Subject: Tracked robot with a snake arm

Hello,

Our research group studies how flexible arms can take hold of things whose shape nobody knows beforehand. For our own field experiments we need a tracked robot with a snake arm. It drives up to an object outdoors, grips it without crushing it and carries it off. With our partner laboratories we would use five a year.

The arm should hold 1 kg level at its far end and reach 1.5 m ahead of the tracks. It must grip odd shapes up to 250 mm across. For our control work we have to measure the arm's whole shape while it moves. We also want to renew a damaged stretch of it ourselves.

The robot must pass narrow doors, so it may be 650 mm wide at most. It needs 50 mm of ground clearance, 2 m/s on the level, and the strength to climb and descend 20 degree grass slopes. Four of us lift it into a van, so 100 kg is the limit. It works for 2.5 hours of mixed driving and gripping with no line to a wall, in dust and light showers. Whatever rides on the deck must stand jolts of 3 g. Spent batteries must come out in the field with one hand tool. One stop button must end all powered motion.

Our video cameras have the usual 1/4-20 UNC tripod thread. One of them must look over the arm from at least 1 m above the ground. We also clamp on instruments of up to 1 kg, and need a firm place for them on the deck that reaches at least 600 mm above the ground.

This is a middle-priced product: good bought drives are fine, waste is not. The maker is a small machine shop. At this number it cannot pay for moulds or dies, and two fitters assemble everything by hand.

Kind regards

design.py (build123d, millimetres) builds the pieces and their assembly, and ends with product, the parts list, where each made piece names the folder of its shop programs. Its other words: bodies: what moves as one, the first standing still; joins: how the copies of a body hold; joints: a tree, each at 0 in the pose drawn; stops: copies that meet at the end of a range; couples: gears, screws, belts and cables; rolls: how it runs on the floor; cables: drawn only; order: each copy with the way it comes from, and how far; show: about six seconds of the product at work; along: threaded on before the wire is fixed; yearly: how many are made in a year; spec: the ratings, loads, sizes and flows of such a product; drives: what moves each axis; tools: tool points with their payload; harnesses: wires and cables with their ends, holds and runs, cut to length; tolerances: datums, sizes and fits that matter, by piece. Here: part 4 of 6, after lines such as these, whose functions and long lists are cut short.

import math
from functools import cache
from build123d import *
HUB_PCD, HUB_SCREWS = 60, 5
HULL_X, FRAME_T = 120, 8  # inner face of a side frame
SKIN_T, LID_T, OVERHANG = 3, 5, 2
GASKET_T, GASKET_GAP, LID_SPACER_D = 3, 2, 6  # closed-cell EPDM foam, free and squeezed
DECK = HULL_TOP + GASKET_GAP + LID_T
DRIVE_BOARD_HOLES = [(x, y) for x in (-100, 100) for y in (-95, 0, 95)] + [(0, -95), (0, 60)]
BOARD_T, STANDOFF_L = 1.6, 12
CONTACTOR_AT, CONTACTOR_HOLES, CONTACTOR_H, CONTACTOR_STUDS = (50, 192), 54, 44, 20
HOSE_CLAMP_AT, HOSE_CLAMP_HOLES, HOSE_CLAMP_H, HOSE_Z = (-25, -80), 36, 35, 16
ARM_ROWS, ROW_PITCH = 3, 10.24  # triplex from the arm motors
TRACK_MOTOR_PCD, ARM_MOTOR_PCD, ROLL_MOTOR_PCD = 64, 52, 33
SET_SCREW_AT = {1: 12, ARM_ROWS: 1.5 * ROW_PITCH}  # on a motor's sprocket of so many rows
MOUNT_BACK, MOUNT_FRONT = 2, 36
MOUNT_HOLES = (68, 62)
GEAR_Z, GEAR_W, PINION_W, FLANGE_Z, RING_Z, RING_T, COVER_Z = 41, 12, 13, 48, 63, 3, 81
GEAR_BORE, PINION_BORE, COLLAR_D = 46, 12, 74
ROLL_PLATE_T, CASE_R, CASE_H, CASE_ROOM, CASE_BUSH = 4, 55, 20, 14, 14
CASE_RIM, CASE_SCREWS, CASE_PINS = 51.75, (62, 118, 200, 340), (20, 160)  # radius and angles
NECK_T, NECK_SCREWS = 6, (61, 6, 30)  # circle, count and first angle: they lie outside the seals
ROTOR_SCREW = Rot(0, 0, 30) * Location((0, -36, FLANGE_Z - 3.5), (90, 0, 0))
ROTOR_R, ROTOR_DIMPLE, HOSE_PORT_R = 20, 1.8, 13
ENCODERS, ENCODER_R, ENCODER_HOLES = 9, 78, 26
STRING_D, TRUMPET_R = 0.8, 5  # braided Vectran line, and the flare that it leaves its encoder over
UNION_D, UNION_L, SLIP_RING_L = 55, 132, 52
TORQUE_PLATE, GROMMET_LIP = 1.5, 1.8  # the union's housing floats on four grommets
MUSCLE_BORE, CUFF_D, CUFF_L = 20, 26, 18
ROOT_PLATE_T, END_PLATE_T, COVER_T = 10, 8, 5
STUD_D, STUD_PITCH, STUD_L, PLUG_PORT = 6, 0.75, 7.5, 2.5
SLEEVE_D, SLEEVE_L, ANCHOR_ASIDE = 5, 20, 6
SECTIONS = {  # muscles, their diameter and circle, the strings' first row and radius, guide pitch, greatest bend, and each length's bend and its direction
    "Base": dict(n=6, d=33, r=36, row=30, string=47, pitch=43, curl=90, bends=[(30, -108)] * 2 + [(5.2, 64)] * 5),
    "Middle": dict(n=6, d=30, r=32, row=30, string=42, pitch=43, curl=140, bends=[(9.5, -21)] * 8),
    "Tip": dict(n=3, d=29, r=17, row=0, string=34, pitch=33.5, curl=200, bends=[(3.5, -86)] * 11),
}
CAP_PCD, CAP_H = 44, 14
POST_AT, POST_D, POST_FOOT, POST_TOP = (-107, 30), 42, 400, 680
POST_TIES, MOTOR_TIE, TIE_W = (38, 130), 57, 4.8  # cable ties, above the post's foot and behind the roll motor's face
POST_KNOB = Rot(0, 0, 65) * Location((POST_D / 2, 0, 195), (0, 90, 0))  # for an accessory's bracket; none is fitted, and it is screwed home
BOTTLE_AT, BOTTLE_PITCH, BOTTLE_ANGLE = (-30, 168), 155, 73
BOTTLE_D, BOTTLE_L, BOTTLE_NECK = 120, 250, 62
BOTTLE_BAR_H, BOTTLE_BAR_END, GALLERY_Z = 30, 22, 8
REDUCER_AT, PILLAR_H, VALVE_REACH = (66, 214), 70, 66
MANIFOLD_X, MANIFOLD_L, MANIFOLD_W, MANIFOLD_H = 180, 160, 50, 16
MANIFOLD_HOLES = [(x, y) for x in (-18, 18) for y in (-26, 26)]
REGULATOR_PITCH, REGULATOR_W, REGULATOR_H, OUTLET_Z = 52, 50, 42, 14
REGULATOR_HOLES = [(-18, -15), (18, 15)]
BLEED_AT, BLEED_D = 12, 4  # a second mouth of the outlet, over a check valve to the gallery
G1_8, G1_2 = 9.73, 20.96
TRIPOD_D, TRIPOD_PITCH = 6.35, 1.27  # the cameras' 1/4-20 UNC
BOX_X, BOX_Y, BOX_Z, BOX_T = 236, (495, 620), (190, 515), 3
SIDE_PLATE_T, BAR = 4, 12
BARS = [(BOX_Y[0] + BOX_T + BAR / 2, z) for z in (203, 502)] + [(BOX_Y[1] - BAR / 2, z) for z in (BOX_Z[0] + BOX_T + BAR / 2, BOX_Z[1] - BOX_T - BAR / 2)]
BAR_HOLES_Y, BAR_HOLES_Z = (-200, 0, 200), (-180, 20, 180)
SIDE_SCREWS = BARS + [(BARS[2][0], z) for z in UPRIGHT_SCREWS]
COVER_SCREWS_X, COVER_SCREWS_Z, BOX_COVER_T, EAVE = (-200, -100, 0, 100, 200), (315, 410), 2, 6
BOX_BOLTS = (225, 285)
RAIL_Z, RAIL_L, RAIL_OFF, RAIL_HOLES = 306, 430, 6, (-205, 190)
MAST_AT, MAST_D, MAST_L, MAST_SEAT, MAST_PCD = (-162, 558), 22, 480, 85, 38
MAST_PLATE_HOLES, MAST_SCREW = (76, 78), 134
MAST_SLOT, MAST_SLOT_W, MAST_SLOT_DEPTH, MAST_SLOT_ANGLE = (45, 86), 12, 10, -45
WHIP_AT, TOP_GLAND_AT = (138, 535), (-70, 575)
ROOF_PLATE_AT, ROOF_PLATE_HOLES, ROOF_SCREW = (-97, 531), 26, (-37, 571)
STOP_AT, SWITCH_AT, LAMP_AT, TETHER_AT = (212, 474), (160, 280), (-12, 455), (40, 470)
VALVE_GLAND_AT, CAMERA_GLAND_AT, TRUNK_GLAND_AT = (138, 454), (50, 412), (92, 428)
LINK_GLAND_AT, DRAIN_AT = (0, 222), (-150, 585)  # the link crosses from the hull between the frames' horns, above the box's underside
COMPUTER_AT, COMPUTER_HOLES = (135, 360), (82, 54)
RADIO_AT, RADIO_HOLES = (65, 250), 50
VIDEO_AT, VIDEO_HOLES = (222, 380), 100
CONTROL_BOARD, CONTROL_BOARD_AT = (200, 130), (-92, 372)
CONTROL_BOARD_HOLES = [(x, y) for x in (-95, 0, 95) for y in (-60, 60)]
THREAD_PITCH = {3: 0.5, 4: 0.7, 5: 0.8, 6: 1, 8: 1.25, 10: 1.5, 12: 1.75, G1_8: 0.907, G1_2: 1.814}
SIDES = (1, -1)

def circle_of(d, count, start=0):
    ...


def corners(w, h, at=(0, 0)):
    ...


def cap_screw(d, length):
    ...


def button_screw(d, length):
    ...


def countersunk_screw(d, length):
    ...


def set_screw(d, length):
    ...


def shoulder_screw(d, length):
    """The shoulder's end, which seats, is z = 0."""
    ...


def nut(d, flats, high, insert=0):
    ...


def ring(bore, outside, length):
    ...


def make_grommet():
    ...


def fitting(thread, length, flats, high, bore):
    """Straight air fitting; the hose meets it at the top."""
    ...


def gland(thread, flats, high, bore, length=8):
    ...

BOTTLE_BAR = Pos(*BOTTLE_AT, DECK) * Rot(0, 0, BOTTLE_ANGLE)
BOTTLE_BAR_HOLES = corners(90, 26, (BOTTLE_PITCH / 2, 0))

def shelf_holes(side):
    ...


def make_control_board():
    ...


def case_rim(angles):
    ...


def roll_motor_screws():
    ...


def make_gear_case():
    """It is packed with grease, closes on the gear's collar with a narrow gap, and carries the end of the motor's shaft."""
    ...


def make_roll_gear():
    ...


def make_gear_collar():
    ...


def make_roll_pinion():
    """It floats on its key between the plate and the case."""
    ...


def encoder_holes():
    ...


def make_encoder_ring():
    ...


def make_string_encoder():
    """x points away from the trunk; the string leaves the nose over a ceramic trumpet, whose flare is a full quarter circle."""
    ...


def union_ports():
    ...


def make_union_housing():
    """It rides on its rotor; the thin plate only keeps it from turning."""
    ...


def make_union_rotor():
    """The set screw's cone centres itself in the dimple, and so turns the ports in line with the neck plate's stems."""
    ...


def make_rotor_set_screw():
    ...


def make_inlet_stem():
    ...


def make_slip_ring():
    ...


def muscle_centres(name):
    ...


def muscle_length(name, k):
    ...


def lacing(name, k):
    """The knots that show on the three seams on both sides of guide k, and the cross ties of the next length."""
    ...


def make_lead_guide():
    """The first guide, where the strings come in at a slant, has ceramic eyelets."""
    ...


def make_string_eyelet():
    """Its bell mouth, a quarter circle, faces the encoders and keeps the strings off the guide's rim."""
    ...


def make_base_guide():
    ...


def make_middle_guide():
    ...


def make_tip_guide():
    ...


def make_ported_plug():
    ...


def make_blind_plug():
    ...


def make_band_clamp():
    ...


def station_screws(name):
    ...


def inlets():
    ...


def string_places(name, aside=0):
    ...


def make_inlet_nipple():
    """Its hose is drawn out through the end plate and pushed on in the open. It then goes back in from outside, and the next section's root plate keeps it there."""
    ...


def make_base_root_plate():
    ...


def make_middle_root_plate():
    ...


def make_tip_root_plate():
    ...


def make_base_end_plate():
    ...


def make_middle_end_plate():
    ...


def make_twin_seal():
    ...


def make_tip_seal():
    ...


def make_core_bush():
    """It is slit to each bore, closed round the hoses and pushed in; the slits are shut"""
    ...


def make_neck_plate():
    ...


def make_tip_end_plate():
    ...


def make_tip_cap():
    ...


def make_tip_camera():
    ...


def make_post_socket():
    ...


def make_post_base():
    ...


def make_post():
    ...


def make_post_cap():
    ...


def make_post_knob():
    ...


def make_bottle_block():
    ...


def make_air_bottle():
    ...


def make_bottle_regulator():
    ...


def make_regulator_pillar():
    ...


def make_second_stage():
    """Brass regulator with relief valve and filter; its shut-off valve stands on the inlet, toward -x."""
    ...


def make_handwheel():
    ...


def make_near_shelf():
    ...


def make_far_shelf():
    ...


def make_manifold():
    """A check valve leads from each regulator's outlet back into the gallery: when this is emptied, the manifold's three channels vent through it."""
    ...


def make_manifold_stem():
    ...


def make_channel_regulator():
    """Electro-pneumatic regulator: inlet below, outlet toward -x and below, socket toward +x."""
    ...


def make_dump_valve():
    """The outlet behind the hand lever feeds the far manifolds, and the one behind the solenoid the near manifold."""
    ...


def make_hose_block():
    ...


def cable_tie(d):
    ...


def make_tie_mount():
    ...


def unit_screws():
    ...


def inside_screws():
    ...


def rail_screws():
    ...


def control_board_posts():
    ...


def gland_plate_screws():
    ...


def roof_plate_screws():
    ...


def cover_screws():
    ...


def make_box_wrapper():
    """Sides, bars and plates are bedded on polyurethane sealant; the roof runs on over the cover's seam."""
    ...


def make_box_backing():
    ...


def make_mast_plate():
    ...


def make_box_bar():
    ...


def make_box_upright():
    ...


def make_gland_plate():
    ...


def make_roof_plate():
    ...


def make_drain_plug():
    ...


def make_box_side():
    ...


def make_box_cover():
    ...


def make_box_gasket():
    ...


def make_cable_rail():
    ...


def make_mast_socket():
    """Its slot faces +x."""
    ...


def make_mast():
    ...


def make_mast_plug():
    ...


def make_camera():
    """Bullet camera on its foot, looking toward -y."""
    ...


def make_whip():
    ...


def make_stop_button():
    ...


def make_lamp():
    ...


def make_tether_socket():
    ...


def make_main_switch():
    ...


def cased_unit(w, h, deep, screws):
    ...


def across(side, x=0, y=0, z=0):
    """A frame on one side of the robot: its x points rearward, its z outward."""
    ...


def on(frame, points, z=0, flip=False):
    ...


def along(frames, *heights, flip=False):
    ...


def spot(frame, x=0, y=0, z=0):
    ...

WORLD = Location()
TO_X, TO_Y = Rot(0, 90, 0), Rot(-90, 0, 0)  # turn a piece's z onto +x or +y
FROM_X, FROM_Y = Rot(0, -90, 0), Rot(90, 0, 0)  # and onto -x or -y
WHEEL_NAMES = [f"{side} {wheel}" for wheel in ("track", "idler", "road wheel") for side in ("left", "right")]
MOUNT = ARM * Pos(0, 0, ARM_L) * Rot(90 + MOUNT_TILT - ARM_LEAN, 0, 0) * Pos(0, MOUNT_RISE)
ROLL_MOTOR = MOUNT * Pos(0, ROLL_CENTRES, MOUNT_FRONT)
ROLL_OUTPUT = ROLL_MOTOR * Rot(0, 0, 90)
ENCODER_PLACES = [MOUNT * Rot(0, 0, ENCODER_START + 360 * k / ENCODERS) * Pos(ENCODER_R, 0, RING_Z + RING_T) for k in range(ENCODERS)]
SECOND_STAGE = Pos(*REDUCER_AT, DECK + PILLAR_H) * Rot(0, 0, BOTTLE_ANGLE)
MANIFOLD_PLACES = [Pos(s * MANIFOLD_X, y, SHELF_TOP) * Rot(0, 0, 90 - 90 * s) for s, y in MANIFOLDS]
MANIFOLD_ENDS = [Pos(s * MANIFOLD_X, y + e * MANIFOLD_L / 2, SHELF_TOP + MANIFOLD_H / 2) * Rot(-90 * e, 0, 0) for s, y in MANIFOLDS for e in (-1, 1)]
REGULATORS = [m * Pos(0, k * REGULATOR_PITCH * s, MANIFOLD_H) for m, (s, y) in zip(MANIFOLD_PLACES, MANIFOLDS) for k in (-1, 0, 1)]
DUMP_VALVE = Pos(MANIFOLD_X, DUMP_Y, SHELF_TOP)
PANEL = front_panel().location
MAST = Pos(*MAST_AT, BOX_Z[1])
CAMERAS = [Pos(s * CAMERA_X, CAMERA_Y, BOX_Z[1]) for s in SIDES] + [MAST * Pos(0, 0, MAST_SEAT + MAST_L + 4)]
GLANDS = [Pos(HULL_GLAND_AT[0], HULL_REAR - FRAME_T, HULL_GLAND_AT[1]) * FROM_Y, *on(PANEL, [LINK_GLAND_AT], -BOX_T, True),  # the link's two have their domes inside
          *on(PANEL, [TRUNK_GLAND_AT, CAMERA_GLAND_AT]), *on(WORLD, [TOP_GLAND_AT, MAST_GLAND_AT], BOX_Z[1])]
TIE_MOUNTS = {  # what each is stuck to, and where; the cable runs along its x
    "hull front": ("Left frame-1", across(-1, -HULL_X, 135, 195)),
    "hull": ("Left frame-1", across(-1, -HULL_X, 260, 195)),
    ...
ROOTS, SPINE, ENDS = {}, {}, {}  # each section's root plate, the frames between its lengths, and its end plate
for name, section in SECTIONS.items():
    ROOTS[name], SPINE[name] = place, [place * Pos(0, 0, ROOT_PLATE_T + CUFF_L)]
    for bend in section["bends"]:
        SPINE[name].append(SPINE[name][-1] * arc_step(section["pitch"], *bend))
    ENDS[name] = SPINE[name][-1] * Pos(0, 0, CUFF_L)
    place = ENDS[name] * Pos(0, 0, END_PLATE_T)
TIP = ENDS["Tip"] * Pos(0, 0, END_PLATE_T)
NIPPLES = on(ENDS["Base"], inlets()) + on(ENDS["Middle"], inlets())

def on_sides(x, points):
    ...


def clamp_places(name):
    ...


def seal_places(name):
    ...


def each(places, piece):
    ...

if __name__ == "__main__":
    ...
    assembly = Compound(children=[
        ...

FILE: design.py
        *each(on(MOUNT, roll_motor_screws(), MOUNT_FRONT + ROLL_PLATE_T), countersunk_screw(4, 12)),  # Roll motor screw
        ROLL_OUTPUT * Pos(0, 0, ROLL_PLATE_T + (CASE_ROOM - PINION_W) / 2) * make_roll_pinion(),  # Roll pinion-1
        MOUNT * Pos(0, 0, GEAR_Z) * Rot(0, 0, 90) * make_roll_gear(),  # Roll gear-1
        MOUNT * Pos(0, 0, GEAR_Z + GEAR_W) * make_gear_collar(),  # Gear collar-1
        MOUNT * Pos(0, 0, MOUNT_FRONT + ROLL_PLATE_T + CASE_H) * Rot(0, 180, 0) * make_gear_case(),  # Gear case-1
        ROLL_MOTOR * Pos(0, 0, ROLL_PLATE_T + CASE_ROOM) * ring(PINION_BORE + 0.06, CASE_BUSH + 0.04, CASE_H - CASE_ROOM),  # Pinion bush-1
        *each(on(MOUNT, case_rim(CASE_SCREWS), MOUNT_FRONT, True), button_screw(3, 10)),  # Gear case screw
        MOUNT * make_union_housing(),  # Union housing-1
        MOUNT * make_union_rotor(),  # Union rotor-1
        MOUNT * Pos(0, 0, -UNION_L) * make_slip_ring(),  # Slip ring-1
        *each(on(MOUNT, corners(*MOUNT_HOLES), MOUNT_BACK - GROMMET_LIP), make_grommet()),  # Union grommet
        *each(on(MOUNT, corners(*MOUNT_HOLES), MOUNT_BACK, True), shoulder_screw(5, 6)),  # Union screw

        MOUNT * ROTOR_SCREW * Pos(0, 0, 0.1 - ROTOR_DIMPLE) * make_rotor_set_screw(),  # Rotor set screw-1
        *each([MOUNT * p for p in union_ports()], fitting(5, 4, 11, 15, 2.5)),  # Union fitting
        MOUNT * Pos(0, 0, RING_Z) * make_encoder_ring(),  # Encoder ring-1
        *each(ENCODER_PLACES, make_string_encoder()),  # String encoder
        *each(on(MOUNT, encoder_holes(), RING_Z, True), button_screw(3, 8)),  # Encoder screw
        *each(on(MOUNT, circle_of(*NECK_SCREWS), RING_Z + RING_T), ring(5.3, 10, COVER_Z - RING_Z - RING_T)),  # Neck spacer
        MOUNT * Pos(0, 0, COVER_Z) * make_neck_plate(),  # Neck plate-1
        *each(on(MOUNT, circle_of(*NECK_SCREWS), COVER_Z + NECK_T), countersunk_screw(5, 45)),  # Neck screw

        *each(on(MOUNT, inlets(), COVER_Z, True), make_inlet_stem()),  # Inlet stem
        *each(NIPPLES, make_inlet_nipple()),  # Inlet nipple
        *each(along(NIPPLES, END_PLATE_T / 2), Torus(3.25, 0.75)),  # Nipple O-ring
        *each([p for n in SECTIONS for p in on(ROOTS[n], station_screws(n), ROOT_PLATE_T)], button_screw(5, 16)),  # Section screw
        *each([p for n in SECTIONS for p in on(ROOTS[n], muscle_centres(n), ROOT_PLATE_T)], make_ported_plug()),  # Ported plug
        *each([p for n in SECTIONS for p in on(ENDS[n], muscle_centres(n), 0, True)], make_blind_plug()),  # Blind plug
        *each([p for n in SECTIONS for p in clamp_places(n)], make_band_clamp()),  # Band clamp
        *each(seal_places("Base") + seal_places("Middle"), make_twin_seal()),  # Twin seal
        *each(seal_places("Tip"), make_tip_seal()),  # Tip seal
        *each(along([ROOTS["Base"], ROOTS["Middle"]], ROOT_PLATE_T + 1 - SLEEVE_L), make_core_bush()),  # Core bush
        *each(on(ENDS["Base"], string_places("Base"), -1) + on(ENDS["Middle"], string_places("Middle") + [(0, 0)], -1), ring(3, SLEEVE_D, SLEEVE_L)),  # String bush
        *each([p for n in ("Base", "Middle") for p in on(ENDS[n], string_places(n, ANCHOR_ASIDE), END_PLATE_T + ROOT_PLATE_T)] + on(TIP, string_places("Tip")), ring(STRING_D, 2.8, 4)),  # String stop
        ROOTS["Base"] * make_base_root_plate(),  # Base root plate-1
        SPINE["Base"][0] * muscle_length("Base", 0),  # Base muscles root-1
        SPINE["Base"][1] * muscle_length("Base", 1),  # Base muscles droop-1
        *each(SPINE["Base"][2:-2], muscle_length("Base", 2)),  # Base muscles
        SPINE["Base"][-2] * muscle_length("Base", 6),  # Base muscles end-1
        SPINE["Base"][1] * make_lead_guide(),  # Lead guide-1
        *each(on(SPINE["Base"][1], string_places("Base")), make_string_eyelet()),  # String eyelet
        *each(SPINE["Base"][2:-1], make_base_guide()),  # Base guide
        SPINE["Base"][1] * lacing("Base", 0),  # Base lacing root-1
        SPINE["Base"][2] * lacing("Base", 1),  # Base lacing droop-1
        *each(SPINE["Base"][3:-1], lacing("Base", 2)),  # Base lacing
        ENDS["Base"] * make_base_end_plate(),  # Base end plate-1
        ROOTS["Middle"] * make_middle_root_plate(),  # Middle root plate-1
        SPINE["Middle"][0] * muscle_length("Middle", 0),  # Middle muscles root-1
        *each(SPINE["Middle"][1:-2], muscle_length("Middle", 1)),  # Middle muscles
        SPINE["Middle"][-2] * muscle_length("Middle", 7),  # Middle muscles end-1
        *each(SPINE["Middle"][1:-1], make_middle_guide()),  # Middle guide
        *each(SPINE["Middle"][1:-1], lacing("Middle", 0)),  # Middle lacing
        ENDS["Middle"] * make_middle_end_plate(),  # Middle end plate-1
        ROOTS["Tip"] * make_tip_root_plate(),  # Tip root plate-1
        SPINE["Tip"][0] * muscle_length("Tip", 0),  # Tip muscles root-1
        *each(SPINE["Tip"][1:-2], muscle_length("Tip", 1)),  # Tip muscles
        SPINE["Tip"][-2] * muscle_length("Tip", 10),  # Tip muscles end-1
        *each([f * Rot(0, 0, 120 * row) for f in SPINE["Tip"][1:-1] for row in range(3)], make_tip_guide()),  # Tip guide
        *each(SPINE["Tip"][1:-1], lacing("Tip", 0)),  # Tip lacing
        ENDS["Tip"] * make_tip_end_plate(),  # Tip end plate-1
        TIP * make_tip_camera(),  # Tip camera-1
        TIP * make_tip_cap(),  # Tip cap-1
        *each(on(TIP, circle_of(CAP_PCD, 3, 60), 6), button_screw(3, 12)),  # Tip cap screw

        Pos(*POST_AT, DECK) * make_post_base(),  # Post base-1
        Pos(*POST_AT, DECK + FRAME_T) * make_post_socket(),  # Post socket-1
        *each(on(WORLD, [POST_AT], DECK - LID_T, True), cap_screw(10, 25)),  # Post bolt
        Pos(*POST_AT, POST_FOOT) * make_post(),  # Post-1
        Pos(*POST_AT, POST_FOOT) * Pos(POST_D / 2, 0, 20) * TO_X * button_screw(5, 16),  # Post screw-1
        Pos(*POST_AT, POST_TOP - 3) * make_post_cap(),  # Post cap-1
        Pos(*POST_AT, POST_FOOT) * POST_KNOB * make_post_knob(),  # Post knob-1
        *each(along([Pos(*POST_AT, POST_FOOT) * Rot(0, 0, 45)], *POST_TIES), cable_tie(POST_D)),  # Post tie
        BOTTLE_BAR * make_bottle_block(),  # Bottle block-1
        *each(on(BOTTLE_BAR, BOTTLE_BAR_HOLES, -LID_T, True) + on(WORLD, [REDUCER_AT], DECK - LID_T, True), button_screw(6, 12)),  # Deck screw
        *each(on(BOTTLE_BAR, [(0, 0), (BOTTLE_PITCH, 0)], BOTTLE_BAR_H), make_bottle_regulator()),  # Bottle regulator
        *each(on(BOTTLE_BAR, [(0, 0), (BOTTLE_PITCH, 0)], BOTTLE_BAR_H), make_air_bottle()),  # Air bottle
        BOTTLE_BAR * Pos(-BOTTLE_BAR_END, 0, GALLERY_Z) * FROM_X * fitting(G1_8, 6, 13, 18, 3),  # High pressure fitting-1
        *each([BOTTLE_BAR * Pos(BOTTLE_PITCH + BOTTLE_BAR_END, 0, GALLERY_Z) * TO_X, MANIFOLD_ENDS[0], MANIFOLD_ENDS[2]], fitting(G1_8, 6, 13, 4, 0)),  # Port plug
        Pos(*REDUCER_AT, DECK) * make_regulator_pillar(),  # Regulator pillar-1
        SECOND_STAGE * make_second_stage(),  # Second stage regulator-1
        SECOND_STAGE * Pos(-VALVE_REACH, 0, 26) * make_handwheel(),  # Shut-off handwheel-1
        WORLD * make_near_shelf(),  # Near shelf-1
        Rot(0, 0, 180) * make_far_shelf(),  # Far shelf-1
        *each(on(WORLD, shelf_holes(1) + shelf_holes(-1), DECK + SKIN_T), button_screw(5, 8)),  # Shelf screw
        *each(MANIFOLD_PLACES, make_manifold()),  # Manifold
        *each([p for m in MANIFOLD_PLACES for p in on(m, MANIFOLD_HOLES, MANIFOLD_H - 7)], cap_screw(3, 12)),  # Manifold screw
        *each([MANIFOLD_ENDS[k] for k in (3, 4, 5)], fitting(G1_8, 6, 13, 17, 4.5)),  # Manifold fitting
        MANIFOLD_ENDS[1] * make_manifold_stem(),  # Manifold stem-1
        *each([r * Pos(0, y, 0.6) for r in REGULATORS for y in (0, BLEED_AT)], Torus(3.25, 0.75)),  # Regulator O-ring
        *each([r * Pos(0, BLEED_AT, -7) for r in REGULATORS], ring(2, BLEED_D + 0.04, 7)),  # Check valve
        *each(REGULATORS, make_channel_regulator()),  # Channel regulator
        *each([p for r in REGULATORS for p in on(r, REGULATOR_HOLES, REGULATOR_H - 10)], cap_screw(4, 40)),  # Regulator screw
        *each([r * Pos(-REGULATOR_W / 2, 0, OUTLET_Z) * FROM_X for r in REGULATORS], fitting(5, 4, 11, 15, 2.5)),  # Regulator fitting
        DUMP_VALVE * make_dump_valve(),  # Dump valve-1
        *each(on(DUMP_VALVE, REGULATOR_HOLES, -SKIN_T, True), button_screw(4, 10)),  # Dump valve screw
        Pos(*HOSE_CLAMP_AT, DECK) * make_hose_block(),  # Hose block-1
        *each(on(Pos(*HOSE_CLAMP_AT, DECK), [(s * HOSE_CLAMP_HOLES / 2, 0) for s in SIDES], HOSE_CLAMP_H), cap_screw(5, 40)),  # Hose block screw

        WORLD * make_box_wrapper(),  # Box wrapper-1
        *each([Pos(0, y, z) for y, z in BARS], make_box_bar()),  # Box bar
        *each([Pos(s * (BOX_X - BAR / 2), BARS[2][0]) for s in SIDES], make_box_upright()),  # Box upright
        *each(on(PANEL, [(x, z) for x in BAR_HOLES_Y for y, z in BARS[:2]] + unit_screws()), button_screw(4, 10)),  # Panel screw
        *each([p for z, flip in ((BOX_Z[1], False), (BOX_Z[0], True)) for p in on(WORLD, [(x, BARS[2][0]) for x in BAR_HOLES_Z], z, flip)], button_screw(4, 10)),  # Wrapper screw
        *each(on(PANEL, inside_screws(), -BOX_T, True), button_screw(4, 10)),  # Inside screw
        *each(on(PANEL, [(s * (HULL_X + FRAME_T / 2), sum(BOX_BOLTS) / 2) for s in SIDES], -BOX_T, True), make_box_backing()),  # Box backing
        *each(on(PANEL, [(s * (HULL_X + FRAME_T / 2), z) for s in SIDES for z in BOX_BOLTS], -BOX_T - LID_T, True), cap_screw(5, 16)),  # Box bolt
        *each([across(1, BOX_X), across(1, -BOX_X - SIDE_PLATE_T)], make_box_side()),  # Box side
        *each(on_sides(BOX_X + SIDE_PLATE_T, SIDE_SCREWS), button_screw(4, 12)),  # Box side screw
        Pos(0, BOX_Y[1] + GASKET_T) * FROM_Y * make_box_gasket(),  # Box gasket-1
        *each([Pos(x, BOX_Y[1], z) * TO_Y for x, z in cover_screws()], ring(4.2, LID_SPACER_D, GASKET_GAP)),  # Box spacer
        Pos(0, BOX_Y[1] + GASKET_GAP + BOX_COVER_T) * FROM_Y * make_box_cover(),  # Box cover-1
        *each([Pos(x, BOX_Y[1] + GASKET_GAP + BOX_COVER_T, z) * TO_Y for x, z in cover_screws()], button_screw(4, 12)),  # Box cover screw
        *each(on(WORLD, [DRAIN_AT], BOX_Z[0], True), make_drain_plug()),  # Drain plug
        *each(on(PANEL, [VALVE_GLAND_AT]), make_gland_plate()),  # Gland plate
        Pos(*ROOF_PLATE_AT, BOX_Z[1]) * make_roof_plate(),  # Roof plate-1
        *each(on(PANEL, gland_plate_screws(), BOX_T) + on(WORLD, roof_plate_screws(), BOX_Z[1] + BOX_T) + on(WORLD, [ROOF_SCREW], BOX_Z[1]), button_screw(4, 8)),  # Plate screw
        PANEL * Pos(0, RAIL_Z, RAIL_OFF) * make_cable_rail(),  # Cable rail-1
        *each(on(PANEL, rail_screws()), ring(4.3, 8, RAIL_OFF)),  # Rail spacer
        *each(on(PANEL, rail_screws(), -BOX_T, True), button_screw(4, 16)),  # Rail screw
        *each(on(PANEL, control_board_posts(), 0, True), ring(3, 4.2, STANDOFF_L)),  # Box standoff
        *each(on(PANEL, [CONTROL_BOARD_AT], -STANDOFF_L, True), make_control_board()),  # Control board
        *each(on(PANEL, control_board_posts(), -STANDOFF_L - BOARD_T, True), button_screw(3, 8)),  # Control board screw
        *each(on(PANEL, [COMPUTER_AT], -BOX_T, True), cased_unit(110, 100, 60, corners(*COMPUTER_HOLES))),  # Computer
        *each(on(PANEL, [RADIO_AT], -BOX_T, True), cased_unit(70, 50, 25, [(s * RADIO_HOLES / 2, 0) for s in SIDES])),  # Radio modem
        *each(on(PANEL, [VIDEO_AT]), cased_unit(22, 130, 24, [(0, s * VIDEO_HOLES / 2) for s in SIDES])),  # Video transmitter
        *each(on(PANEL, [STOP_AT]), make_stop_button()),  # Stop button
        *each(on(PANEL, [LAMP_AT]), make_lamp()),  # Lamp
        *each(on(PANEL, [TETHER_AT]), make_tether_socket()),  # Tether socket
        *each(on(PANEL, [STOP_AT, LAMP_AT, TETHER_AT], -BOX_T, True), nut(16, 19, 4)),  # Bush nut
        *each(on(PANEL, [SWITCH_AT], -BOX_T), make_main_switch()),  # Main switch
        *each(on(PANEL, [SWITCH_AT]), nut(12, 15, 2.5)),  # Switch nut
        *each(GLANDS[:2], gland(16, 19, 22, 8, 10)),  # Gland
        GLANDS[2] * gland(16, 19, 22, 5.4),  # Trunk gland-1
        *each(GLANDS[3:], gland(16, 19, 22, 4)),  # Camera gland
        *each(along(GLANDS[1:], -BOX_T, flip=True) + on(WORLD, [DRAIN_AT], BOX_Z[0] + BOX_T), nut(16, 22, 5)),  # Gland nut
        *each(on(PANEL, [VALVE_GLAND_AT], BOX_T), gland(25, 30, 28, 14)),  # Valve gland
        *each(on(PANEL, [VALVE_GLAND_AT], 0, True), nut(25, 32, 5)),  # Valve gland nut
        MAST * Rot(0, 0, MAST_SLOT_ANGLE) * make_mast_socket(),  # Mast socket-1
        MAST * Pos(0, 0, -BOX_T - FRAME_T) * make_mast_plate(),  # Mast plate-1
        *each(on(MAST, corners(*MAST_PLATE_HOLES)), button_screw(4, 10)),  # Mast plate screw
        *each(on(MAST, circle_of(MAST_PCD, 4, 45), -BOX_T - FRAME_T, True), cap_screw(5, 20)),  # Mast socket screw
        MAST * Pos(0, 0, MAST_SEAT) * make_mast(),  # Mast-1
        MAST * Pos(26, 0, MAST_SEAT + 15) * TO_X * cap_screw(4, 60),  # Mast bolt-1
        MAST * Pos(-26, 0, MAST_SEAT + 15) * FROM_X * nut(4, 7, 3.2, 1.8),  # Mast nut-1
        MAST * Pos(0, 17, MAST_SCREW) * TO_Y * set_screw(5, 6),  # Mast set screw-1
        MAST * Pos(0, 0, MAST_SEAT + MAST_L) * make_mast_plug(),  # Mast plug-1
        *each(CAMERAS, make_camera()),  # Camera
        *each(along(CAMERAS[:2], -BOX_T, flip=True), button_screw(TRIPOD_D, 9.5)),  # Camera screw
        Pos(*WHIP_AT, BOX_Z[1]) * make_whip(),  # Whip aerial-1
        *each(on(WORLD, [WHIP_AT], BOX_Z[1] - BOX_T, True), nut(6, 10, 5.2)),  # Whip nut
        *each([p for _, p in TIE_MOUNTS.values()], make_tie_mount()),  # Tie mount
    ])


# Pieces

AL, AL_SHEET, AL_HARD = "aluminium 6061-T6", "aluminium 5052-H32", "aluminium 7075-T6"
STEEL, ALLOY, ACETAL = "steel C45", "alloy steel 42CrMo4", "acetal (POM)"
BLACK, BLACK_PLASTIC, DARK_PLASTIC = "#232427 anodised", "black plastic", "#303134 plastic"


def thread(male, d, start, end, pitch=None):
    ends = [p if isinstance(p, (list, tuple)) else [0, 0, p] for p in (start, end)]
    return {"male": male, "d": d, "pitch": pitch or THREAD_PITCH[d], "from": ends[0], "to": ends[1]}


def tapped(points, d, z0, z1):
    return [thread(False, d, [x, y, z0], [x, y, z1]) for x, y in points]


def made(material, finish, *names, **more):
    return {n: {"folder": n.lower().replace(" ", "_"), "material": material, "finish": finish, **more} for n in names}


def standard(kind, *names, finish="stainless steel"):
    return {n: {"bought": kind, "finish": finish} for n in names}


def unit(kind, material, finish, grams, threads=()):
    return {"bought": kind, "material": material, "finish": finish, "grams": grams, **({"threads": threads} if threads else {})}


TRACK_MOTOR = "planetary gear motor 80 mm, 36 V 550 W, 8:1, 420 rpm, 12.5 N m, encoder, spring brake 2 N m, suppressed"
ARM_MOTOR = "planetary gear motor 62 mm, 36 V 120 W, 400:1, 9 rpm, 75 N m, long shaft splined DIN 5480 W16, multi-turn absolute encoder RS-485, spring brake 0.5 N m, suppressed"
ROLL_GEARMOTOR = "planetary gear motor 42 mm, 36 V 50 W, 186:1, 27 rpm, 11.2 N m, shaft 12 mm, multi-turn absolute encoder RS-485, spring brake 0.1 N m, suppressed"
UNION = "rotary air union 55 mm, 9 passages, 10 bar, with locating dimple in its rotor and slip ring of 6 ways"
BOTTLE = "carbon-wrapped air bottle 1.6 l, 310 bar, with 55 bar regulator, gauge, burst disc, on-off valve, check valve and sealing ring"
SECOND_STAGE_UNIT = "brass pressure regulator 55 to 9 bar with shut-off valve, relief valve and filter"
MUSCLES = {n: f"silicone tube 20 x 26, 65 Shore A, in polyester braid {s['d']} mm at 78 degrees, by the metre: {s['n']} extensor air muscles of {2 * CUFF_L + s['pitch'] * len(s['bends']):.0f} mm, laced" for n, s in SECTIONS.items()}

PIECES = {
    **made(AL, BLACK, "Left frame", "Right frame", "Front bulkhead", "Rear bulkhead", "Cross tube", "Cross tube plug", "Left pod cover", "Right pod cover", "Stop block", "Gear case", "Wheel hub",
           "Shoulder housing", "Arm tube", "Chain guard", "Lower guard bracket", "Upper guard bracket", "Arm head", "Mount block", "Roll plate", "Neck plate",
           "Lid", "Shaft steady", "Post base", "Post socket", "Post", "Post cap", "Bottle block", "Regulator pillar"),
    **made(AL_HARD, BLACK, "Arm foot", "Cheek", "Axle block"),
    **made(AL_SHEET, BLACK, "Floor", "Near shelf", "Far shelf", "Box wrapper", "Box side", "Box cover", "Fuse hatch", "Gland plate"),
    **made(AL_SHEET, "aluminium", "Tension shim", "Roof plate"),
    **made(AL, "aluminium", "Wheel spacer", "Spindle foot", "Motor plate", "Adjuster block", "Gear collar", "Elbow outer spacer", "Roll inner spacer", "Roll outer spacer", "Encoder ring",
           "Manifold", "Box backing", "Mast plate", "Box bar", "Box upright", "Cable rail", "Mast socket", "Mast plug"),
    **made(AL, "white paint", "Mast"),
    **made(AL_HARD, "aluminium", "Roll shaft"),
    **made("case-hardening steel 16MnCr5", "steel", "Roll gear", "Roll pinion"),
    **made(ALLOY, "zinc steel", "Shoulder shaft", "Elbow drive shaft", "Elbow pin", "Spindle"),
    **made(ALLOY, "blackened steel", "Arm stem"),
    **made(STEEL, "zinc steel", "Hub spacer", "Elbow inner spacer"),
    **made(ACETAL, DARK_PLASTIC, "Drive disc", "Idler disc", "Road disc"),
    **made("PA12", BLACK_PLASTIC, "Battery pod", "Right battery pod", "Chain shoe", "Tip cap", "Hose block", "Foot guard"),
    **made("PA12", "#3c3d42 plastic", "Lead guide", "Base guide", "Middle guide", "Tip guide"),
    **made("rubber EPDM", "black rubber", "Twin seal", "Tip seal", "Shoulder buffer"),
    **made("foam", "black rubber", "Lid gasket", "Hatch gasket", "Box gasket", "Battery pad"),
    **made("FR4", "green", "Drive board", "Control board"),
    **made(AL, "aluminium", "Ported plug", "Blind plug", threads=[thread(True, STUD_D, -1.5, -STUD_L, STUD_PITCH)]),
    **{k: v for n in SECTIONS for k, v in made(AL, BLACK, f"{n} root plate", f"{n} end plate", threads=[thread(False, STUD_D, [*p, 0], [*p, END_PLATE_T], STUD_PITCH) for p in muscle_centres(n)]).items()},
    **made("brass C360", "brass", "Inlet nipple"),

    # Every screw in a tapped metal hole is fitted with medium thread lock, which also seals it, but those of pod covers, fuse hatch and box cover go in dry.
    # The chain adjusters have a nylon locking patch, and the muscles' plugs anaerobic thread sealant. Blackened screws are class 10.9.
    **standard("ISO7380 M3x8", "Drive board screw", "Control board screw", "Encoder screw"),
    **standard("ISO7380 M3x10", "Gear case screw"),
    **standard("ISO7380 M3x12", "Tip cap screw"),
    **standard("ISO7380 M3x16", "Collar screw"),
    **standard("ISO7380 M4x8", "Plate screw", "Foot guard screw"),
    **standard("ISO7380 M4x10", "Bracket screw", "Dump valve screw", "Panel screw", "Wrapper screw", "Inside screw", "Mast plate screw", "Hatch screw", "Contactor screw", "Resistor screw"),
    **standard("ISO7380 M4x12", "Floor screw", "Box side screw", "Box cover screw"),
    **standard("ISO7380 M4x16", "Lid screw", "Rail screw"),
    **standard("ISO7380 M5x35", "Wheel sprocket screw", finish="blackened steel"),
    **standard("ISO7380 M5x8", "Shelf screw", "Housing top screw"),
    **standard("ISO7380 M5x12", "Pod foot screw"),
    **standard("ISO7380 M5x16", "Arm motor screw", "Cheek screw", "Section screw", "Post screw"),
    **standard("ISO7380 M6x12", "Deck screw"),
    **standard("ISO7380 M6x20", "Track motor screw", "Tube screw", finish="blackened steel"),
    **standard("ISO4762 M6x20", "Block screw", finish="blackened steel"),
    **standard("ISO4762 M3x12", "Manifold screw"),
    **standard("ISO4762 M4x16", "Bulkhead screw"),
    **standard("ISO4762 M5x16", "Outer disc screw", "Inner disc screw", "Box bolt"),
    **standard("ISO4762 M4x40", "Regulator screw"),
    **standard("ISO4762 M4x60", "Mast bolt"),
    **standard("ISO4762 M5x20", "Elbow sprocket screw", "Mast socket screw", finish="blackened steel"),
    **standard("ISO4762 M5x30", "Adjuster block screw"),
    **standard("ISO4762 M5x40", "Hose block screw"),
    **standard("ISO4762 M5x8", "Accessory screw", finish="blackened steel"),
    **standard("ISO4762 M6x60", "Motor post screw", finish="blackened steel"),
    **standard("ISO4762 M6x65", "Head bolt", finish="blackened steel"),
    **standard("ISO4762 M8x20", "Nose screw", "Housing screw", "Stop block screw"),
    **standard("ISO4762 M10x25", "Post bolt"),
    **standard("ISO10642 M5x45", "Neck screw"),
    **standard("ISO10642 M4x12", "Roll plate screw", "Roll motor screw"),
    **standard("ISO4026 M4x5", "Sprocket set screw"),
    **standard("ISO4026 M5x6", "Mast set screw"),
    **standard("ISO4026 M8x35 with thread lock patch", "Adjuster screw", finish="blackened steel"),  # a clamping patch to DIN 267-28 keeps its setting
    **standard("ISO7089 M6", "Tube washer", finish="blackened steel"),
    **standard("ISO4032 M5", "Terminal nut"),
    **standard("ISO4032 M6", "Whip nut"),
    **standard("ISO10511 M4", "Mast nut"),
    **standard("ISO7040 M6", "Head nut"),
    **standard("ISO7040 M12", "Axle nut"),
    **standard("ISO2338 6x16", "Housing dowel"),
    **standard("ISO2338 3x10", "Roll dowel"),
    **standard("INSERT M5x7", "Pod insert", finish="brass"),
    **standard("STANDOFF M3x12", "Floor standoff", "Box standoff"),
    **standard("BEARING 6004", "Wheel bearing inner", "Wheel bearing outer", finish="steel"),  # all ball bearings are sealed on both sides
    **standard("BEARING 6205", "Shoulder bearing inner", "Shoulder bearing outer", finish="steel"),
    **standard("ORING 5x1.5", "Regulator O-ring", "Nipple O-ring", finish="black rubber"),

    "Track": unit("track of open-grid plastic mat chain 152 mm, pitch 16, 120 links, with 40 rubber cleats and pairs of guide lugs", "PP", DARK_PLASTIC, 1960),
    "Track motor": unit(TRACK_MOTOR, "steel", "black paint", 3200, tapped(circle_of(TRACK_MOTOR_PCD, 4, 45), 6, 0, -15)),
    "Track motor shaft": unit(TRACK_MOTOR, "steel", "steel", 110),
    "Arm motor": unit(ARM_MOTOR, "steel", "black paint", 2100, tapped(circle_of(ARM_MOTOR_PCD, 4, 45), 5, 0, -12.5)),
    "Arm motor shaft": unit(ARM_MOTOR, "steel", "steel", 150),
    "Roll motor": unit(ROLL_GEARMOTOR, "steel", "#2c2e36 paint", 820, tapped(circle_of(ROLL_MOTOR_PCD, 4, 45), 4, 0, -10)),
    "Roll motor shaft": unit(ROLL_GEARMOTOR, "steel", "steel", 48),
    "Track chain": unit("roller chain 06B-1, 42 links, with connecting link", "steel", "steel", 165),
    "Arm chain": unit("roller chain 06B-3, 50 links, with connecting link", "steel", "steel", 555),
    "Elbow chain": unit("roller chain 08B-1, 108 links, with riveted joining link", "steel", "steel", 950),
    **{n: unit(f"sprocket 06B-{rows}, 12 teeth, {bore}", "steel", "steel", grams, [thread(False, 4, [13.5, 0, SET_SCREW_AT[rows]], [8, 0, SET_SCREW_AT[rows]])])
       for n, rows, bore, grams in (("Motor sprocket", 1, "bore 16, keyway 5", 70), ("Arm motor sprocket", ARM_ROWS, "splined bore DIN 5480 N16", 125))},
    "Wheel sprocket": unit("sprocket 06B-1, 30 teeth, bore 50, 5 bolt holes", "steel", "steel", 380),
    "Arm sprocket": unit("sprocket 06B-3, 25 teeth, bore 25, keyway 8", "steel", "steel", 665),
    "Lower elbow sprocket": unit("sprocket 08B-1, 15 teeth, hub 45 x 22 on both sides, bore 25, keyway 8", "steel", "blackened steel", 245),
    "Upper elbow sprocket": unit("sprocket 08B-1, 15 teeth, bore 20, 6 bolt holes", "steel", "blackened steel", 210),
    "Sprocket key": unit("parallel key 8 x 7 x 40, square ends, C45", "steel", "steel", 18),
    "Elbow key": unit("parallel key 8 x 7 x 20, square ends, C45", "steel", "steel", 9),
    "Foot key": unit("parallel key 8 x 7 x 50, round ends, C45", "steel", "steel", 21),
    "Shaft circlip": {**unit("shaft circlip DIN 471 25 x 1.2, groove 23.9 x 1.3", "spring steel", "blackened steel", 2), "flexible": True},
    "Roll circlip": {**unit("shaft circlip DIN 471 50 x 2, groove 47 x 2.15", "spring steel", "blackened steel", 10), "flexible": True},
    "Axle washer": unit("thick hardened washer 13 x 26 x 5", "steel", "zinc steel", 15),
    "Elbow shim": unit("shim ring 20 x 26 x 1", "steel", "steel", 2),
    "Elbow support ring": unit("support ring 20 x 26 x 3", "steel", "steel", 5),
    "Roll support ring": unit("support ring 50 x 55 x 2", "steel", "steel", 6),
    **{f"Elbow bearing {n}": unit("double-row angular contact ball bearing 3004, 20 x 42 x 16, static 9.6 kN", "steel", "steel", grams) for n, grams in (("inner", 30), ("outer", 65))},
    "Roll bearing inner": unit("thin section bearing 50 x 65 x 7, radial, 6.1 kN", "steel", "steel", 19),
    "Roll bearing outer": unit("thin section bearing 50 x 65 x 7, radial, 6.1 kN", "steel", "steel", 33),
    "Motor post": unit("steel round spacer M6 x 44, plain, outside 11", "steel", "zinc steel", 22),
    "Neck spacer": unit("aluminium round spacer M5 x 15, plain, outside 10", "aluminium", "aluminium", 2.3),
    **{n: unit(f"plain bearing bush {size}, steel-backed, lined with bronze and PTFE", "bronze", "steel", grams) for n, size, grams in (("Shaft bush", "14 x 16 x 15", 5), ("Pinion bush", "12 x 14 x 6", 2))},
    "Stem pin": unit("grooved pin ISO 8740 5 x 40", "steel", "steel", 6),
    **{n: unit("grooved pin ISO 8740 8 x 20", "steel", "zinc steel", 8) for n in ("Cheek pin", "Buffer pin")},
    "Elbow buffer": unit("polyurethane buffer sleeve 8 x 14 x 8, 90 Shore A", "rubber", "black rubber", 1),
    "Union grommet": unit("rubber grommet for an 8 mm hole, 8 x 5, 1.5 mm panel", "rubber", "black rubber", 0.5),
    "Rotor set screw": unit("set screw with cone point ISO 4027 M4 x 16", "stainless steel 304", "stainless steel", 1.1, [thread(True, 4, 0, -14.2)]),
    "Union screw": unit("shoulder screw 5 x 6, M4, 12.9", "steel", "blackened steel", 3.4, [thread(True, 4, -2, -8)]),
    "Pod screw": unit("shoulder screw 6 x 10, M5, ISO 7379, 12.9", "steel", "blackened steel", 5.9, [thread(True, 5, -2.4, -9.5)]),
    **{n: unit("steel round spacer M4 x 2, plain, outside 6", "steel", "zinc steel", 0.2) for n in ("Lid spacer", "Hatch spacer", "Box spacer")},
    "Core bush": unit("slit multi-hole rubber cable insert 16.5 x 20, for six of 4 mm and one of 3 mm", "rubber", "black rubber", 3),
    "String bush": unit("nylon sleeve bush 3 x 5 x 20", "PA6", BLACK_PLASTIC, 0.3),
    "String eyelet": unit("flanged ceramic wire guide eyelet 6 x 9 x 7, bell mouth 15", "ceramic", "#3c3d42 plastic", 1.5),
    "String stop": unit("crimp stop sleeve for 0.8 mm line", "aluminium", "aluminium", 0.1),
    "Camera screw": unit("button head screw 1/4-20 x 3/8", "stainless steel 304", "stainless steel", 4, [thread(True, TRIPOD_D, 0, -9.5, TRIPOD_PITCH)]),
    "Battery": unit("lithium-ion battery pack 36 V 10 Ah, with protection board, thermistor, 30 A fuse, XT60 socket and pull strap", "ABS", "blue plastic", 1700),
    "Contactor": unit("sealed DC contactor 80 A, breaks 500 A at 48 V DC, coil 36 V 3 W, studs M5", "PA6", BLACK_PLASTIC, 150,
                      [thread(True, 5, [s * CONTACTOR_STUDS / 2, 0, CONTACTOR_H], [s * CONTACTOR_STUDS / 2, 0, CONTACTOR_H + 9]) for s in SIDES]),
    "Brake resistor": unit("flat aluminium-housed brake resistor 2.7 ohm, 250 W on a heat sink, 1250 W for 5 s, with thermal switch 120 C NC and leads", "aluminium", "aluminium", 280),
    "Gap pad": unit("self-adhesive thermal gap pad 40 x 30 x 10, 3 W/m K", "silicone", "grey rubber", 34),
    "Union housing": unit(UNION, "aluminium", "#1a5fb0 paint", 620, [thread(False, 5, spot(p), spot(p, z=-6)) for p in union_ports()] + [thread(False, 20, -UNION_L, 10 - UNION_L, 1)]),
    "Union rotor": unit(UNION, "aluminium", "aluminium", 480),
    "Slip ring": unit(UNION, "ABS", "#4a4f52 plastic", 45, [thread(True, 20, 0, 8, 1)]),
    "String encoder": unit("draw-wire string encoder 2500 mm, 12 V, RS-485, with braided Vectran line 0.8 mm, drum, spiral spring, code disc and ceramic trumpet outlet", "PC", "#b9c0ca plastic", 85, tapped([(s * ENCODER_HOLES / 2, 0) for s in SIDES], 3, 0, 7)),
    **{n: unit("compact one-touch air connector M5 for 6 mm hose, 10 bar", "brass", "nickel", 6, [thread(True, 5, 0, -4)]) for n in ("Union fitting", "Regulator fitting")},
    "Inlet stem": unit("stem adaptor M5 for a 4 mm push-in port, 10 bar", "brass", "nickel", 5, [thread(True, 5, 0, -4)]),
    "Manifold fitting": unit("push-in pneumatic fitting G1/8, 6 mm tube, straight, 10 bar", "brass", "nickel", 14, [thread(True, G1_8, 0, -6)]),
    "Manifold stem": unit("stem adaptor G1/8 for a 6 mm push-in port, 10 bar", "brass", "nickel", 16, [thread(True, G1_8, 0, -6)]),
    "High pressure fitting": unit("hose fitting G1/8, 6 mm, 100 bar", "brass", "nickel", 16, [thread(True, G1_8, 0, -6)]),
    "Port plug": unit("screw plug G1/8 with sealing ring", "brass", "nickel", 7, [thread(True, G1_8, 0, -6)]),
    "Floor plug": unit("screw plug G1/8 with sealing ring, short thread", "brass", "nickel", 7, [thread(True, G1_8, 0, -5)]),
    "Check valve": unit("press-in check valve cartridge 4 x 7, opens at 0.05 bar, 10 bar", "stainless steel 304", "stainless steel", 0.5),
    "Band clamp": unit("stepless ear clamp 26 x 12, stainless", "stainless steel 304", "stainless steel", 5),
    **{f"{n} muscles{part}": unit(MUSCLES[n], "rubber", "#1f2024 rubber", grams) for n, part, grams in (
        ("Base", " root", 125), ("Base", " droop", 95), ("Base", "", 95), ("Base", " end", 125), ("Middle", " root", 110), ("Middle", "", 80), ("Middle", " end", 110),
        ("Tip", " root", 44), ("Tip", "", 29), ("Tip", " end", 44))},
    **{f"{n} lacing{part}": unit(MUSCLES[n], "fabric", "white", 0.2) for n, part in (("Base", " root"), ("Base", " droop"), ("Base", ""), ("Middle", ""), ("Tip", ""))},
    "Tip camera": unit("miniature video camera 16 mm, 12 V 0.5 W", "ABS", BLACK_PLASTIC, 5),
    "Post knob": unit("star knob 30 mm, stud M6 x 10", "PA6", BLACK_PLASTIC, 12, [thread(True, 6, 0, -10)]),
    "Air bottle": unit(BOTTLE, "aluminium", "#8f928f paint", 1150, [thread(False, 16, BOTTLE_NECK, BOTTLE_NECK + 20, 1.5)]),  # carbon on an aluminium liner, neck 5/8-18 UNF
    "Bottle regulator": unit(BOTTLE, "aluminium", "nickel", 150, [thread(True, G1_2, 0, -10), thread(True, 16, BOTTLE_NECK, BOTTLE_NECK + 16, 1.5)]),

    "Second stage regulator": unit(SECOND_STAGE_UNIT, "brass", "brass", 680, [thread(False, 10, 0, 14), *tapped([(-VALVE_REACH, 0)], 8, 26, 15)]),
    "Shut-off handwheel": unit(SECOND_STAGE_UNIT, "PA6", "#6fae8c plastic", 18, [thread(True, 8, 0, -10)]),
    "Channel regulator": unit("electro-pneumatic pressure regulator 0 to 9 bar, 24 V 3 W, input 0 to 5 V, holds when off", "PBT", "#e4dfcb plastic", 250,
                              [thread(False, 5, [-REGULATOR_W / 2, 0, OUTLET_Z], [6 - REGULATOR_W / 2, 0, OUTLET_Z])]),
    "Dump valve": unit("hand lock-out valve with supply and dump solenoid valve behind it, 10 bar, 24 V 2 W, an outlet behind each, throttle in the solenoid's exhaust", "PBT", "#e6cf3a plastic", 420, tapped(REGULATOR_HOLES, 4, 0, 9)),
    "Computer": unit("PC/104 computer in its case, 12 V 10 W", "aluminium", "aluminium", 480, tapped(corners(*COMPUTER_HOLES), 4, 0, 9)),
    "Radio modem": unit("radio modem 2.4 GHz, 12 V 3 W", "aluminium", "aluminium", 110, tapped([(s * RADIO_HOLES / 2, 0) for s in SIDES], 4, 0, 9)),
    "Video transmitter": unit("video transmitter with four inputs and built-in aerial, 12 V 4 W", "ABS", DARK_PLASTIC, 90, tapped([(0, s * VIDEO_HOLES / 2) for s in SIDES], 4, 0, 9)),
    "Stop button": unit("mushroom emergency stop button, 16 mm bush, short body, 2 NC, 48 V 3 A", "PA6", "red plastic", 16, [thread(True, 16, 0, -10, 1)]),
    "Lamp": unit("LED work lamp 45 mm, 12 V 3 W", "aluminium", "aluminium", 90, [thread(True, 16, 0, -10, 1)]),
    "Tether socket": unit("circular panel socket, 4 pins, M16", "aluminium", "#45484a paint", 18, [thread(True, 16, 0, -10, 1)]),
    "Deck socket": unit("sealed push-pull panel feed-through, a socket on each side, 8 pins, 60 V 5 A, M16", "brass", "nickel", 24, [thread(True, 16, 0, -10, 1)]),
    "Drain plug": unit("breather and drain plug M16 x 1.5, IP66", "PA6", BLACK_PLASTIC, 4, [thread(True, 16, 0, -8, 1.5)]),
    **{n: unit("panel nut M16 x 1", "brass", "nickel", 4, [thread(False, 16, 0, 4, 1)]) for n in ("Bush nut", "Deck socket nut")},
    "Main switch": unit("toggle switch 12 mm, on-off, 48 V 10 A", "PA6", "nickel", 22, [thread(True, 12, 0, 11, 0.75)]),
    "Switch nut": unit("panel nut M12 x 0.75", "brass", "nickel", 2, [thread(False, 12, 0, 2.5, 0.75)]),
    **{n: unit(f"nylon cable gland M16 x 1.5, low dome, {d}", "PA6", BLACK_PLASTIC, 6, [thread(True, 16, 0, -length, 1.5)]) for n, d, length in (
        ("Gland", "long thread, cable to 10 mm", 10), ("Lead gland", "insert for two wires", 8), ("Camera gland", "reducing insert 2 to 5 mm", 8), ("Trunk gland", "reducing insert 3 to 7 mm", 8))},
    "Rail spacer": unit("aluminium round spacer M4 x 6, plain, outside 8", "aluminium", "aluminium", 0.6),
    "Gland nut": unit("gland locknut M16 x 1.5", "PA6", BLACK_PLASTIC, 1.3, [thread(False, 16, 0, 5, 1.5)]),
    "Valve gland": unit("nylon cable gland M25 x 1.5, with insert for several cables", "PA6", BLACK_PLASTIC, 19, [thread(True, 25, 0, -8, 1.5)]),
    "Valve gland nut": unit("gland locknut M25 x 1.5", "PA6", BLACK_PLASTIC, 2.8, [thread(False, 25, 0, 5, 1.5)]),
    **{n: unit(f"cable tie 4.8 x 200, {colour}", "PA6", f"{colour} plastic", 1) for n, colour in (("Post tie", "black"), ("Motor tie", "white"))},
    "Tie mount": unit("self-adhesive cable tie mount 19 x 19", "PA6", BLACK_PLASTIC, 1),
    "Camera": unit("bullet video camera 36 mm, 12 V 1 W", "aluminium", "#5d636b paint", 110, [thread(False, TRIPOD_D, 0, 9, TRIPOD_PITCH)]),
    "Whip aerial": unit("whip aerial 2.4 GHz, 165 mm, bulkhead stud M6", "brass", "black rubber", 25, [thread(True, 6, 0, -11)]),
}


# Bodies, joins and joints

def copies(name, last, first=1):
    return [f"{name}-{k}" for k in range(first, last + 1)]


def share(name, k, count):
    """The k-th lot (from 0) of so many copies."""
    return copies(name, (k + 1) * count, k * count + 1)


def single(*names):
    return [f"{n}-1" for n in names]


def mounts(*names):
    return [f"Tie mount-{list(TIE_MOUNTS).index(n) + 1}" for n in names]


X, Y, Z, NX, NY, NZ = [1, 0, 0], [0, 1, 0], [0, 0, 1], [-1, 0, 0], [0, -1, 0], [0, 0, -1]
PODS = single("Battery pod", "Right battery pod")
INNER_DISCS = ["Drive disc-1", "Drive disc-3", "Idler disc-1", "Idler disc-3"]
OUTER_DISCS = ["Drive disc-2", "Drive disc-4", "Idler disc-2", "Idler disc-4", "Road disc-1", "Road disc-2"]
INNER_SCREWS = [share("Wheel sprocket screw", k, HUB_SCREWS) for k in (0, 1)] + [share("Inner disc screw", k, HUB_SCREWS) for k in (0, 1)]
MOTOR_NAMES = ["left motor", "right motor", "shoulder motor", "elbow motor"]
MOTOR_SHAFTS = copies("Track motor shaft", 2) + copies("Arm motor shaft", 2)
MOTOR_WHEELS = copies("Motor sprocket", 2) + copies("Arm motor sprocket", 2)
MOTOR_CASES = copies("Track motor", 2) + copies("Arm motor", 2)
LENGTHS = {n: single(f"{n} muscles root", *["Base muscles droop"] * (n == "Base")) + copies(f"{n} muscles", len(s["bends"]) - 2 - (n == "Base")) + single(f"{n} muscles end") for n, s in SECTIONS.items()}
LACINGS = {n: single("Base lacing root", "Base lacing droop") * (n == "Base") + copies(f"{n} lacing", len(s["bends"]) - 1 - 2 * (n == "Base")) for n, s in SECTIONS.items()}
GUIDES = {n: [share(f"{n} guide", k, 3 if n == "Tip" else 1) for k in range(len(s["bends"]) - 1)] for n, s in SECTIONS.items()}
GUIDES["Base"] = [single("Lead guide")] + GUIDES["Base"][:-1]
SEALS = {"Base": share("Twin seal", 0, 3), "Middle": share("Twin seal", 1, 3), "Tip": copies("Tip seal", 3)}
END_BUSHES = {"Base": copies("String bush", 3), "Middle": copies("String bush", 7, 4), "Tip": []}
END_FITTINGS = {n: share("Inlet nipple", k, 3) + share("Nipple O-ring", k, 3) + ["Core bush-2"] * (n == "Base") if n != "Tip" else [] for k, n in enumerate(SECTIONS)}
FIRST_MUSCLE = {"Base": 0, "Middle": 6, "Tip": 12}


def plugs(kind, name):
    return copies(f"{kind} plug", FIRST_MUSCLE[name] + SECTIONS[name]["n"], FIRST_MUSCLE[name] + 1)


def clamps(name, end):
    n = SECTIONS[name]["n"]
    return share("Band clamp", 2 * FIRST_MUSCLE[name] // n + end, n)


def shaft_stack(k):
    return [*share("Hub spacer", k, 2), *[f"{n}-{k + 1}" for n in ("Shoulder bearing inner", "Sprocket key", "Arm sprocket", "Shaft circlip")], f"Shaft circlip-{k + 3}"]


def hinge(name, parent, child, frame, **more):
    return {"name": name, "type": "hinge", "on": parent, "moves": child, "at": spot(frame), "axis": X, **more}


BODIES = {
    "hull": ["Left frame-1"],
    **{n: [f"Wheel hub-{k + 1}", OUTER_DISCS[k], *share("Wheel bearing outer", k, 2), *share("Outer disc screw", k, HUB_SCREWS)]
       + ([INNER_DISCS[k], *INNER_SCREWS[k]] if k < 4 else []) + [f"Wheel sprocket-{k + 1}"] * (k < 2) for k, n in enumerate(WHEEL_NAMES)},
    **{n: [MOTOR_SHAFTS[k], MOTOR_WHEELS[k], f"Sprocket set screw-{k + 1}"] for k, n in enumerate(MOTOR_NAMES)},
    "upper arm": shaft_stack(0) + ["Shaft bush-5"] + copies("Buffer pin", 4) + copies("Elbow buffer", 4)
    + single("Accessory screw", "Shoulder shaft", "Tension shim", "Foot key", "Arm foot", "Foot guard", "Arm stem", "Stem pin", "Lower guard bracket", "Arm tube", "Upper guard bracket", "Arm head", "Head bolt",
             "Head nut", "Elbow chain", "Elbow outer spacer") + [c for n in ("Foot guard screw", "Collar screw", "Tube washer", "Tube screw", "Chain guard", "Bracket screw", "Elbow bearing outer") for c in copies(n, 2)],
    "elbow drive": shaft_stack(1) + single("Elbow drive shaft", "Lower elbow sprocket", "Elbow key"),
    "trunk mount": single("Upper elbow sprocket", "Elbow inner spacer", "Elbow shim", "Elbow support ring", "Elbow pin", "Mount block", "Roll outer spacer", "Roll plate", "Roll motor", "Motor tie", "Gear case", "Pinion bush", "Union housing", "Slip ring")
    + ["Axle washer-7", "Axle nut-7"] + mounts("slip ring") + [c for n, count in (("Elbow sprocket screw", 6), ("Elbow bearing inner", 2), ("Cheek", 2), ("Cheek screw", 4), ("Cheek pin", 4), ("Roll bearing outer", 2), ("Roll plate screw", 4),
                                                            ("Roll motor screw", 4), ("Roll dowel", 4), ("Gear case screw", 4), ("Union grommet", 4), ("Union screw", 4), ("Union fitting", 9)) for c in copies(n, count)],
    "roll motor": single("Roll motor shaft", "Roll pinion"),
    "trunk root": single("Roll inner spacer", "Roll shaft", "Roll support ring", "Roll circlip", "Roll gear", "Gear collar", "Union rotor", "Rotor set screw", "Encoder ring", "Neck plate", "Core bush")
    + [c for n, count in (("Roll bearing inner", 2), ("String encoder", ENCODERS), ("Encoder screw", 2 * ENCODERS), ("Neck spacer", 6), ("Neck screw", 6)) for c in copies(n, count)],
}

JOINS = [  # bearings' outer rings and plain bushes are pressed in with retaining compound
    *[[c, f"Wheel hub-{k + 1}", "press"] for k in range(6) for c in share("Wheel bearing outer", k, 2)],
    *[[c, f"Shoulder housing-{k + 1}", "press"] for k in range(2) for c in [f"Shoulder bearing outer-{k + 1}", *share("Housing dowel", k, 2)]],
    *[[c, "Stop block-1", "glue"] for c in copies("Shoulder buffer", 2)], *[[c, "Floor-1", "glue"] for c in copies("Gap pad", 2)],
    *[[f"Buffer pin-{k}", c, "press"] for k in range(1, 5) for c in ("Arm head-1", f"Elbow buffer-{k}")],
    *[[c, "Roll plate-1", "press"] for c in copies("Roll dowel", 4)], ["Pinion bush-1", "Gear case-1", "press"],
    *[[c, f"Manifold-{k + 1}", "press"] for k in range(3) for c in share("Check valve", k, 3)],
    *[[c, pod, "press"] for k, pod in enumerate(PODS) for c in share("Pod insert", k, 4)],
    *[[c, "Lead guide-1", "glue"] for c in copies("String eyelet", 3)],
    *[[c, "Box wrapper-1", "glue"] for c in copies("Box side", 2) + copies("Box bar", 4, 3)],  # polyurethane sealant
    *[[f"Box upright-{k}", f"Box side-{k}", "glue"] for k in (1, 2)],
    *[[c, "Arm head-1", "press"] for c in copies("Elbow bearing outer", 2)],
    *[[c, "Mount block-1", "press"] for c in copies("Roll bearing outer", 2)],
    *[[c, "Floor-1", "press"] for c in copies("Floor standoff", len(DRIVE_BOARD_HOLES))],
    *[[c, "Box wrapper-1", "press"] for c in copies("Box standoff", len(CONTROL_BOARD_HOLES))],
    *[[c, "Cross tube-1", "glue"] for c in copies("Cross tube plug", 2)],
    *[[c, "Upper guard bracket-1", "glue"] for c in copies("Chain guard", 2)],  # they slide in the lower bracket
    *[[c, frame, "glue"] for c, frame in zip(copies("Shaft steady", 4), single("Left frame", "Right frame") * 2)],  # bedded in epoxy, which sets once the shaft has centred them
    *[[c, seat_of, "press"] for c, seat_of in zip(copies("Shaft bush", 5), copies("Shaft steady", 4) + single("Shoulder shaft"))],
    *[[c, plate, "press"] for k in (0, 1) for c in share("Cheek pin", k, 2) for plate in ("Mount block-1", f"Cheek-{2 - k}")],
    ["Core bush-1", "Neck plate-1", "press"], ["Core bush-2", "Base end plate-1", "press"], *[[c, f"{n} end plate-1", "glue"] for n, bushes in END_BUSHES.items() for c in bushes],
    ["Battery pad-1", "Left pod cover-1", "glue"], ["Battery pad-2", "Right pod cover-1", "glue"],
    ["Arm stem-1", "Arm foot-1", "press"], ["Stem pin-1", "Arm foot-1", "press"], ["Arm tube-1", "Arm head-1", "glue"],
    ["Post cap-1", "Post-1", "glue"], ["Mast plug-1", "Mast-1", "glue"], ["Motor tie-1", "Roll motor-1", "tie"], *[[c, "Post-1", "tie"] for c in copies("Post tie", 2)],
    *[[f"Tie mount-{k}", carrier, "glue"] for k, (carrier, _) in enumerate(TIE_MOUNTS.values(), 1)],
]
